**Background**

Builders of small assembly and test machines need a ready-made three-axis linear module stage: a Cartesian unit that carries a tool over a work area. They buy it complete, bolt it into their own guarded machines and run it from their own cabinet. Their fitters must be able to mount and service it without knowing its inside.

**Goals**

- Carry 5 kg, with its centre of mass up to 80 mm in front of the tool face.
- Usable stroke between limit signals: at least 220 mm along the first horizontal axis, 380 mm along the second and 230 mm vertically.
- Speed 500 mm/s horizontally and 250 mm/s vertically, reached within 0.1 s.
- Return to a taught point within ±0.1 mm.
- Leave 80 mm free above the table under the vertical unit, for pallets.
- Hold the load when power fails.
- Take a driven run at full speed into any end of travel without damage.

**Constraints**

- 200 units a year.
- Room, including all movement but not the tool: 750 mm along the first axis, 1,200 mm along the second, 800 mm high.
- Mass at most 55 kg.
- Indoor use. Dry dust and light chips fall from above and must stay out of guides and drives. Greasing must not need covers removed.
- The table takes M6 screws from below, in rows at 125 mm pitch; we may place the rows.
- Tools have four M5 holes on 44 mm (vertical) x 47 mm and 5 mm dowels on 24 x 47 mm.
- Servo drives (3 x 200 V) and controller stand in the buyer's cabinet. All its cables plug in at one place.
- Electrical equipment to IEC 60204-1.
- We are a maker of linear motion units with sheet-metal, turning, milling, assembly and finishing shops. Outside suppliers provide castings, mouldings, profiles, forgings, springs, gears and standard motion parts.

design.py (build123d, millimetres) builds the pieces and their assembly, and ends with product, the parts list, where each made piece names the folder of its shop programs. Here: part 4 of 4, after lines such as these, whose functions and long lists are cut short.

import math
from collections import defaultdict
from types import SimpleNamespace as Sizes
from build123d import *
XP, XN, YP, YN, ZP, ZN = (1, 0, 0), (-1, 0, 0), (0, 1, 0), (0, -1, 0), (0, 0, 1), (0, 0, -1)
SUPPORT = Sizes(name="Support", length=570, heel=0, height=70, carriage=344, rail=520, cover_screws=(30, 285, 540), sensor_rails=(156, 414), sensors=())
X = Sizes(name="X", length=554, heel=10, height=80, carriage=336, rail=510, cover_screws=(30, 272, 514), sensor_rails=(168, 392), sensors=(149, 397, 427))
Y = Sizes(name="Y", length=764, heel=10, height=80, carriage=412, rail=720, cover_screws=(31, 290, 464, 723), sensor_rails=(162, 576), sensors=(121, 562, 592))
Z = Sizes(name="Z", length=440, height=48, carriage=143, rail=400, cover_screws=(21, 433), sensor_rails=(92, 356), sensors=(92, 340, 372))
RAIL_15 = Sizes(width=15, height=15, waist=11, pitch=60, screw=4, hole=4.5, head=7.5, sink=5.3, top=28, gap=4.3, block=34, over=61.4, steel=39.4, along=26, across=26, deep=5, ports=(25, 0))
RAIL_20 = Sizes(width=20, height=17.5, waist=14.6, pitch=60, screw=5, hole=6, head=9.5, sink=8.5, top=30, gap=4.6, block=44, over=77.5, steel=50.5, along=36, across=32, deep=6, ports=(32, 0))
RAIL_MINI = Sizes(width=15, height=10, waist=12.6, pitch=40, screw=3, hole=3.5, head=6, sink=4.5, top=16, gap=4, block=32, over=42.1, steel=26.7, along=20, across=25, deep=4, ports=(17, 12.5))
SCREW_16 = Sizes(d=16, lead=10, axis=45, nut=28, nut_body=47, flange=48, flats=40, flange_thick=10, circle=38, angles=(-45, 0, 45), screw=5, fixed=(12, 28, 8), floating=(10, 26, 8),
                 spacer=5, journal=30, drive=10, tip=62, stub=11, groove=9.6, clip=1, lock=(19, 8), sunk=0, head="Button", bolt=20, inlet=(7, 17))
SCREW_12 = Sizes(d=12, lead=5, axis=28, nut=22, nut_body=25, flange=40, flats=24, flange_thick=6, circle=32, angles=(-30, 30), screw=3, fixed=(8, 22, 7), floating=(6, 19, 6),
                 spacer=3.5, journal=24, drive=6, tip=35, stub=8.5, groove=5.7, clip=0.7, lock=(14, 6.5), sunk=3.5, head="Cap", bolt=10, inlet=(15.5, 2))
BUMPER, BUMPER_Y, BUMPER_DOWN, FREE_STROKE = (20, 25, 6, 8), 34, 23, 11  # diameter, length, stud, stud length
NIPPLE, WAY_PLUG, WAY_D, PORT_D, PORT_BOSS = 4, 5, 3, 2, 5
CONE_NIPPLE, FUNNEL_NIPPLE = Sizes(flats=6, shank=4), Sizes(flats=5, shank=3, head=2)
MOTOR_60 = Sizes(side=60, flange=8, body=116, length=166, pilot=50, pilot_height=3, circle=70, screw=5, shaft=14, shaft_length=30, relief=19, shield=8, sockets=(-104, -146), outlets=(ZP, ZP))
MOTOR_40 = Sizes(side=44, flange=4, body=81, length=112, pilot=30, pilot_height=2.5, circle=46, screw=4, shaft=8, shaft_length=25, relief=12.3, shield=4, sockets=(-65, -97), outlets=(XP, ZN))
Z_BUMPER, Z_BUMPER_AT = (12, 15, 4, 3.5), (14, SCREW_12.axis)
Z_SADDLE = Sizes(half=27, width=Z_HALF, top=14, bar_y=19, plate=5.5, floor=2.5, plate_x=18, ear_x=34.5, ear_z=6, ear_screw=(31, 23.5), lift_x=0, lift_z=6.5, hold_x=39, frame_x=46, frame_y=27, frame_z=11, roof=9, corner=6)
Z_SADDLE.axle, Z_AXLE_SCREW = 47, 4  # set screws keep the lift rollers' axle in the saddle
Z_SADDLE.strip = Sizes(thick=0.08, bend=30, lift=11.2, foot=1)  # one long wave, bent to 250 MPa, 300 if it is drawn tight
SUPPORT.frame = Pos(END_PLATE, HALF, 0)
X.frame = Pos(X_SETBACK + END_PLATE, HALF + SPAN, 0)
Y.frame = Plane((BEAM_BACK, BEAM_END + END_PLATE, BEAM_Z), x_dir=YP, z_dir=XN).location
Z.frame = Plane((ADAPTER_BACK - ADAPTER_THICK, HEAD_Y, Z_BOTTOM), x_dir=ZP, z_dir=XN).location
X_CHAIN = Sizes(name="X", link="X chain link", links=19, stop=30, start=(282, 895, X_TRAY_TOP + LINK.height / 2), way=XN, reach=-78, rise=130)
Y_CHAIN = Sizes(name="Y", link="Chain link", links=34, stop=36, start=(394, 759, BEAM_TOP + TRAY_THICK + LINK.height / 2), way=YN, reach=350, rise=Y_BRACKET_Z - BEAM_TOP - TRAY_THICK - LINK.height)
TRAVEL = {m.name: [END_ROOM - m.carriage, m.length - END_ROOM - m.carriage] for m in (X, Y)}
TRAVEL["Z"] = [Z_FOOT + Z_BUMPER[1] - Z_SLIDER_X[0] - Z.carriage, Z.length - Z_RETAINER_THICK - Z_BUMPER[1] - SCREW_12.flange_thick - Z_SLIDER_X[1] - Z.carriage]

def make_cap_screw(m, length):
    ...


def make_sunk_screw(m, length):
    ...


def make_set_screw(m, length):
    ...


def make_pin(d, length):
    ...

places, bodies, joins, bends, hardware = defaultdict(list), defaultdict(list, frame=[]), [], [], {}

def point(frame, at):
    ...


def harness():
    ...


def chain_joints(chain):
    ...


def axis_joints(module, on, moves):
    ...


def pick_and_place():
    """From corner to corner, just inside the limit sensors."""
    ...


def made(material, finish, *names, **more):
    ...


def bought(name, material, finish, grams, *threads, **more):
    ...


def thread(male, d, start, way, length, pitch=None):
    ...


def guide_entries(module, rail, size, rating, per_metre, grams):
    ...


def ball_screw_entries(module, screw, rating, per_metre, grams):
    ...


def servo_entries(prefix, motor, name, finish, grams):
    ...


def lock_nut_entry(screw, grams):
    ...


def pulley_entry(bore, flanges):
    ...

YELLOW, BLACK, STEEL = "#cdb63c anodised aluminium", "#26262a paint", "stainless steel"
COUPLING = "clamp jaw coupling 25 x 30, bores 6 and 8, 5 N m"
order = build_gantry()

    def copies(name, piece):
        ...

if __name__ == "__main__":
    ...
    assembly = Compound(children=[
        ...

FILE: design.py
        *copies("Cap screw M4x20", make_cap_screw(4, 20)),  # Cap screw M4x20
        *copies("Cap screw M5x16", make_cap_screw(5, 16)),  # Cap screw M5x16
        *copies("Cap screw M5x20", make_cap_screw(5, 20)),  # Cap screw M5x20
        *copies("Cap screw M5x40", make_cap_screw(5, 40)),  # Cap screw M5x40
        *copies("Cap screw M6x20", make_cap_screw(6, 20)),  # Cap screw M6x20
        *copies("Cap screw M6x25", make_cap_screw(6, 25)),  # Cap screw M6x25
        *copies("Cap screw M6x40", make_cap_screw(6, 40)),  # Cap screw M6x40
        *copies("Countersunk screw M3x10", make_sunk_screw(3, 10)),  # Countersunk screw M3x10
        *copies("Countersunk screw M3x8", make_sunk_screw(3, 8)),  # Countersunk screw M3x8
        *copies("Countersunk screw M4x12", make_sunk_screw(4, 12)),  # Countersunk screw M4x12
        *copies("Countersunk screw M5x16", make_sunk_screw(5, 16)),  # Countersunk screw M5x16
        *copies("Dowel pin 3x10", make_pin(3, 10)),  # Dowel pin 3x10
        *copies("Dowel pin 4x10", make_pin(4, 10)),  # Dowel pin 4x10
        *copies("Dowel pin 5x12", make_pin(5, 12)),  # Dowel pin 5x12
        *copies("Dowel pin 5x20", make_pin(5, 20)),  # Dowel pin 5x20
        *copies("Set screw M3x3", make_set_screw(3, 3)),  # Set screw M3x3
        *copies("Set screw M4x4", make_set_screw(4, 4)),  # Set screw M4x4
        *copies("Set screw M5x5", make_set_screw(5, 5)),  # Set screw M5x5
    ])

    (x_hinges, x_loop), (y_hinges, y_loop) = chain_joints(X_CHAIN), chain_joints(Y_CHAIN)
    product = {
        "name": "Three-axis linear module gantry",
        "yearly": 200,
        "pieces": {
            **made("aluminium 6063-T6", YELLOW, "X base", "Y base", "Support base", "Z base", "X side cover", "Y side cover", "Support side cover", "Z plain side cover", "Z sensor side cover",
                   "Sensor rail", "Z sensor rail"),
            **made("aluminium 6061-T6", YELLOW, "X end plate", "Y end plate", "Support end plate", "End block", "Support end block", "Bearing block", "Saddle", "Strip clamp", "Motor plate",
                   "Bracket foot", "X upright", "Support upright", "X gusset", "Support gusset", "Tray arm", "Adapter", "Z foot block", "Z motor housing", "Z coupling lid", "Z saddle"),
            **made("aluminium 6061-T6", "aluminium", "Slider", "Support slider", "Z slider", "Bearing retainer", "Z bearing retainer", "Cover post", "Chain bracket block", "Y chain bracket"),
            **made("aluminium 5052-H32", "aluminium", "X chain tray", "Y chain tray", "X chain bracket"),
            **made("stainless steel 304", STEEL, "Carriage cover", "Z carriage cover", "Belt cover", "Z strip clamp", "Sensor flag", "Y sensor flag", "Z sensor flag", "Sensor nut"),

            **made("stainless steel 303", STEEL, "Bearing spacer", "Z bearing spacer", "Roller axle", "Z roller axle"),
            **made("stainless spring steel 301", STEEL, "X sealing strip", "Y sealing strip", "Support sealing strip", "Z sealing strip", flexible=True),
            **made("acetal (POM)", "black plastic", "Roller frame", "Z roller frame"),
            **made("acetal (POM)", "white plastic", "Strip roller"),
            **guide_entries(X, RAIL_15, "15", 11.4, 1.45, 180),
            **guide_entries(Y, RAIL_15, "15", 11.4, 1.45, 180),
            **guide_entries(SUPPORT, RAIL_20, "20", 17.8, 2.21, 300),
            **guide_entries(Z, RAIL_MINI, "miniature 15", 4.61, 1.06, 59),
            **ball_screw_entries(X, SCREW_16, 10.8, 1.54, 241),
            **ball_screw_entries(Y, SCREW_16, 10.8, 1.54, 241),
            **ball_screw_entries(Z, SCREW_12, 3.8, 0.88, 90),  # its compact nut, the nuts' grease inlets and all journals are machined to order
            **servo_entries("Servo", MOTOR_60, "AC servo motor 60 frame, 400 W, 1.27 N m, 3000 rpm, 2.8 A, 17-bit encoder", BLACK, (1350, 250, 400)),
            **servo_entries("Z servo", MOTOR_40, "AC servo motor 40 frame, 100 W, 0.32 N m, 3000 rpm, 1.1 A, 17-bit encoder, 24 V power-off brake", "aluminium", (480, 90, 130)),
            **{f"Bearing {n} {ring} ring": {"bought": f"BEARING {n}"} for n in ("6000", "626") for ring in ("inner", "outer")},
            # The fixed bearings are ground as pairs, so that clamping their rings face to face gives the preload
            **{f"Bearing {n} {ring} ring": bought(f"angular contact ball bearing {n} 2RZ, {size}, sealed and greased, of a matched DF pair with light preload", "bearing steel", "ground steel", g)
               for n, size, grams in (("7001", "12 x 28 x 8", (6, 15)), ("708", "8 x 22 x 7", (3, 9))) for ring, g in zip(("inner", "outer"), grams)},
            "Circlip 10": bought("shaft circlip DIN 471 10 x 1, groove 9.6 x 1.1", "spring steel", "blackened spring steel", 0.43, flexible=True),
            "Circlip 6": bought("shaft circlip DIN 471 6 x 0.7, groove 5.7 x 0.8", "spring steel", "blackened spring steel", 0.14, flexible=True),
            "Lock nut M12": lock_nut_entry(SCREW_16, 15),
            "Lock nut M8": lock_nut_entry(SCREW_12, 7),
            "Motor nut": {"bought": "ISO4032 M5"},
            "Motor pulley": pulley_entry(MOTOR_60.shaft, "two flanges"),
            "Screw pulley": pulley_entry(SCREW_16.drive, "no flanges"),
            "Motor key": bought("parallel key DIN6885 A 5 x 5 x 20, steel C45", "steel C45", "bright steel", 3.7),
            "Screw key": bought("parallel key DIN6885 A 3 x 3 x 16, steel C45", "steel C45", "bright steel", 1.1),
            "Timing belt": bought("timing belt round-tooth 5 mm, 15 wide, endless, 350 long, 70 teeth", "rubber", "black rubber", 18, flexible=True),
            **{f"Coupling {end} hub": bought(COUPLING, "aluminium", "aluminium", 14, thread(False, 3, (5, 8, -0.5), ZN, 8)) for end in ("screw", "motor")},
            "Coupling spider": bought(COUPLING, "TPU", "red plastic", 2.4),
            "Grease nipple": bought("cone grease nipple M4, 6 across flats, 13 long", "zinc steel", "zinc steel", 1.8, thread(True, NIPPLE, (0, 0, 0), ZN, CONE_NIPPLE.shank)),
            "Z grease nipple": bought("funnel grease nipple M4, 5 across flats, 5 long", "zinc steel", "zinc steel", 0.5, thread(True, NIPPLE, (0, 0, 0), ZN, FUNNEL_NIPPLE.shank)),
            **{name: bought(f"polyurethane bumper {d} x {length}, 90 Shore A, {rate} N/mm, stud M{stud}", "TPU", "black rubber", grams, thread(True, stud, (0, 0, 0), ZN, deep))
               for name, (d, length, stud, deep), rate, grams in (("Bumper", BUMPER, 310, 14), ("Z bumper", Z_BUMPER, 190, 3))},
            **{f"{m.name} magnetic tape": bought(f"self-adhesive magnetic tape 1.5 thick, slit to 4.6, {m.length - 2} long", "rubber", "black rubber", round(0.028 * m.length)) for m in (X, Y, Z, SUPPORT)},
            "Motor plug": bought("keyed servo power plug, 6 pins, 250 V 10 A", "PBT-GF30", "black plastic", 12),
            "Encoder plug": bought("keyed servo encoder plug, 7 pins, screened, 30 V 1 A", "PBT-GF30", "black plastic", 14),
            "Photo sensor": bought("slotted photo sensor, 5 mm slot, 24 V 35 mA, with plug", "PBT-GF30", "black plastic", 5),
            "Cable clip": bought("self-adhesive cable clip 19 x 19", "PA6", "white plastic", 1),
            "Cable tie": bought("cable tie 3.6 x 200, cut off at its lock", "PA6", "black plastic", 0.7, flexible=True),
            "Trunk plug": bought("surface-mounted power plug with gland, 12 poles and earth, keyed, 250 V 16 A", "PBT-GF30", "#a9a7a2 plastic", 110),
            "Signal plug": bought("surface-mounted signal plug with gland, D-sub 44 poles, screened, 24 V 1 A", "PBT-GF30", "#a9a7a2 plastic", 80),
            "Sensor plug": bought("surface-mounted plug with gland, D-sub 9 poles, 24 V 1 A", "PBT-GF30", "#a9a7a2 plastic", 25),
            "Earth lug": bought("crimp ring lug for M4, for one 4 mm2 earth wire", "copper", "tinned copper", 1.2),
            "Earth screw": bought("earth screw M4 x 8 with captive toothed washer", "zinc steel", "zinc steel", 1.8, thread(True, 4, (0, 0, 0), ZN, 7.2)),
            **{chain.link: bought(f"drag chain 16 x 50, pitch 25, least bend radius {radius}", "PA6-GF30", "#252528 plastic", 13) for chain, radius in ((X_CHAIN, 48), (Y_CHAIN, 38))},
            **{f"Chain {end} end": bought("end link for drag chain 16 x 50, pitch 25, with comb", "PA6-GF30", "#252528 plastic", 13) for end in ("fixed", "moving")},
            **hardware,
        },
        "bodies": dict(bodies),
        # "linked": the chain links that stay on a tray are snapped together by pin and eye like the others
        "joins": joins,
        # The ranges run from bumper to bumper; the limit sensors end the working stroke before that.
        "joints": [*axis_joints(X, "frame", "bridge"), *axis_joints(Y, "bridge", "Y carriage"), *axis_joints(Z, "Y carriage", "Z carriage"), *x_hinges, *y_hinges],
        "loops": [x_loop, y_loop],
        "stops": [{"joint": name, "at": TRAVEL[name][end], "between": list(between)}
                  for name, end, *between in (("X", 0, "Slider-1", "Bumper-1"), ("X", 1, "Slider-1", "Bumper-3"), ("Y", 0, "Slider-2", "Bumper-9"), ("Y", 1, "Slider-2", "Bumper-11"),
                                              ("Z", 0, "Z slider-1", "Z bumper-1"), ("Z", 1, "Z ball nut-1", "Z bumper-3"))],
        "couples": [
            *({"follows": f"{n} screw", "drive": n, "ratio": -360 / screw.lead, "between": [f"{n} ball screw-1", f"{n} ball nut-1"], "unit": True} for n, screw in zip("XYZ", (SCREW_16, SCREW_16, SCREW_12))),
            *({"follows": f"{n} rotor", "drive": f"{n} screw", "between": [f"Motor pulley-{k}", f"Screw pulley-{k}"], "belt": f"Timing belt-{k}"} for n, k in (("X", 1), ("Y", 2))),
        ],
        "bends": bends,
        # Thrust = torque x 2 pi x 0.9 / lead, less 3 % in a belt; the peak is three times the rated torque.
        "drives": [
            {"joint": "X", "by": ["Servo motor-1", "Servo rotor-1"], "rated": 690, "peak": 2070, "speed": 500},
            {"joint": "Y", "by": ["Servo motor-2", "Servo rotor-2"], "rated": 690, "peak": 2070, "speed": 500},
            {"joint": "Z", "by": ["Z servo motor-1", "Z servo rotor-1"], "rated": 360, "peak": 1080, "speed": 250, "brake": True},
        ],
        "tools": [{"on": "Z saddle-1", "at": point(Z.frame, (Z.carriage, 0, Z.height + Z_SADDLE.top)), "payload_kg": 5}],
        "carries": [{"on": ["Z saddle-1"], "newtons": 50}],
        # Supply rails, all from the control cabinet, which stands apart:
        #   servo drives X and Y: 3 x 200 V, 2.8 A rated, 8.4 A peak each, by 4 x 0.75 mm2 with earth from the power plug; Y through the X chain
        #   servo drive Z: 3 x 200 V, 1.1 A rated, 3.3 A peak, and its brake output, 24 V 0.3 A, by 6 x 0.3 mm2 from the power plug through both chains
        #   encoders: 5 V 0.2 A from each drive, by three screened leads from the signal plug
        #   sensors: 24 V 0.35 A; two limits and a home sensor on each axis go to controller inputs, X by its own plug, Y and Z by the signal plug
        #   the cabinet's two-channel stop button takes the torque off all three drives through a safety relay, and drops the Z brake
        #   each drive trips on its motor's overload; the breakers and the 24 V fuse are in the cabinet
        #   earth: 4 mm2 from the power plug to the bases of X, Y and Z, with a branch to each tray and chain bracket; the support rail carries no lead
        "cables": harness(),
        # "threaded": a belt is hooked over the motor's pulley and slid onto the screw's; "opened": a link's cheeks spring over the pins
        "order": order,
        "show": pick_and_place(),
        # It is bolted to the table of a guarded machine, by eight M6 screws from below into each base.
        "stands": False,
        "mounted": ["X base-1", "Support base-1"],
        "spec": {"grams": 49000},
    }
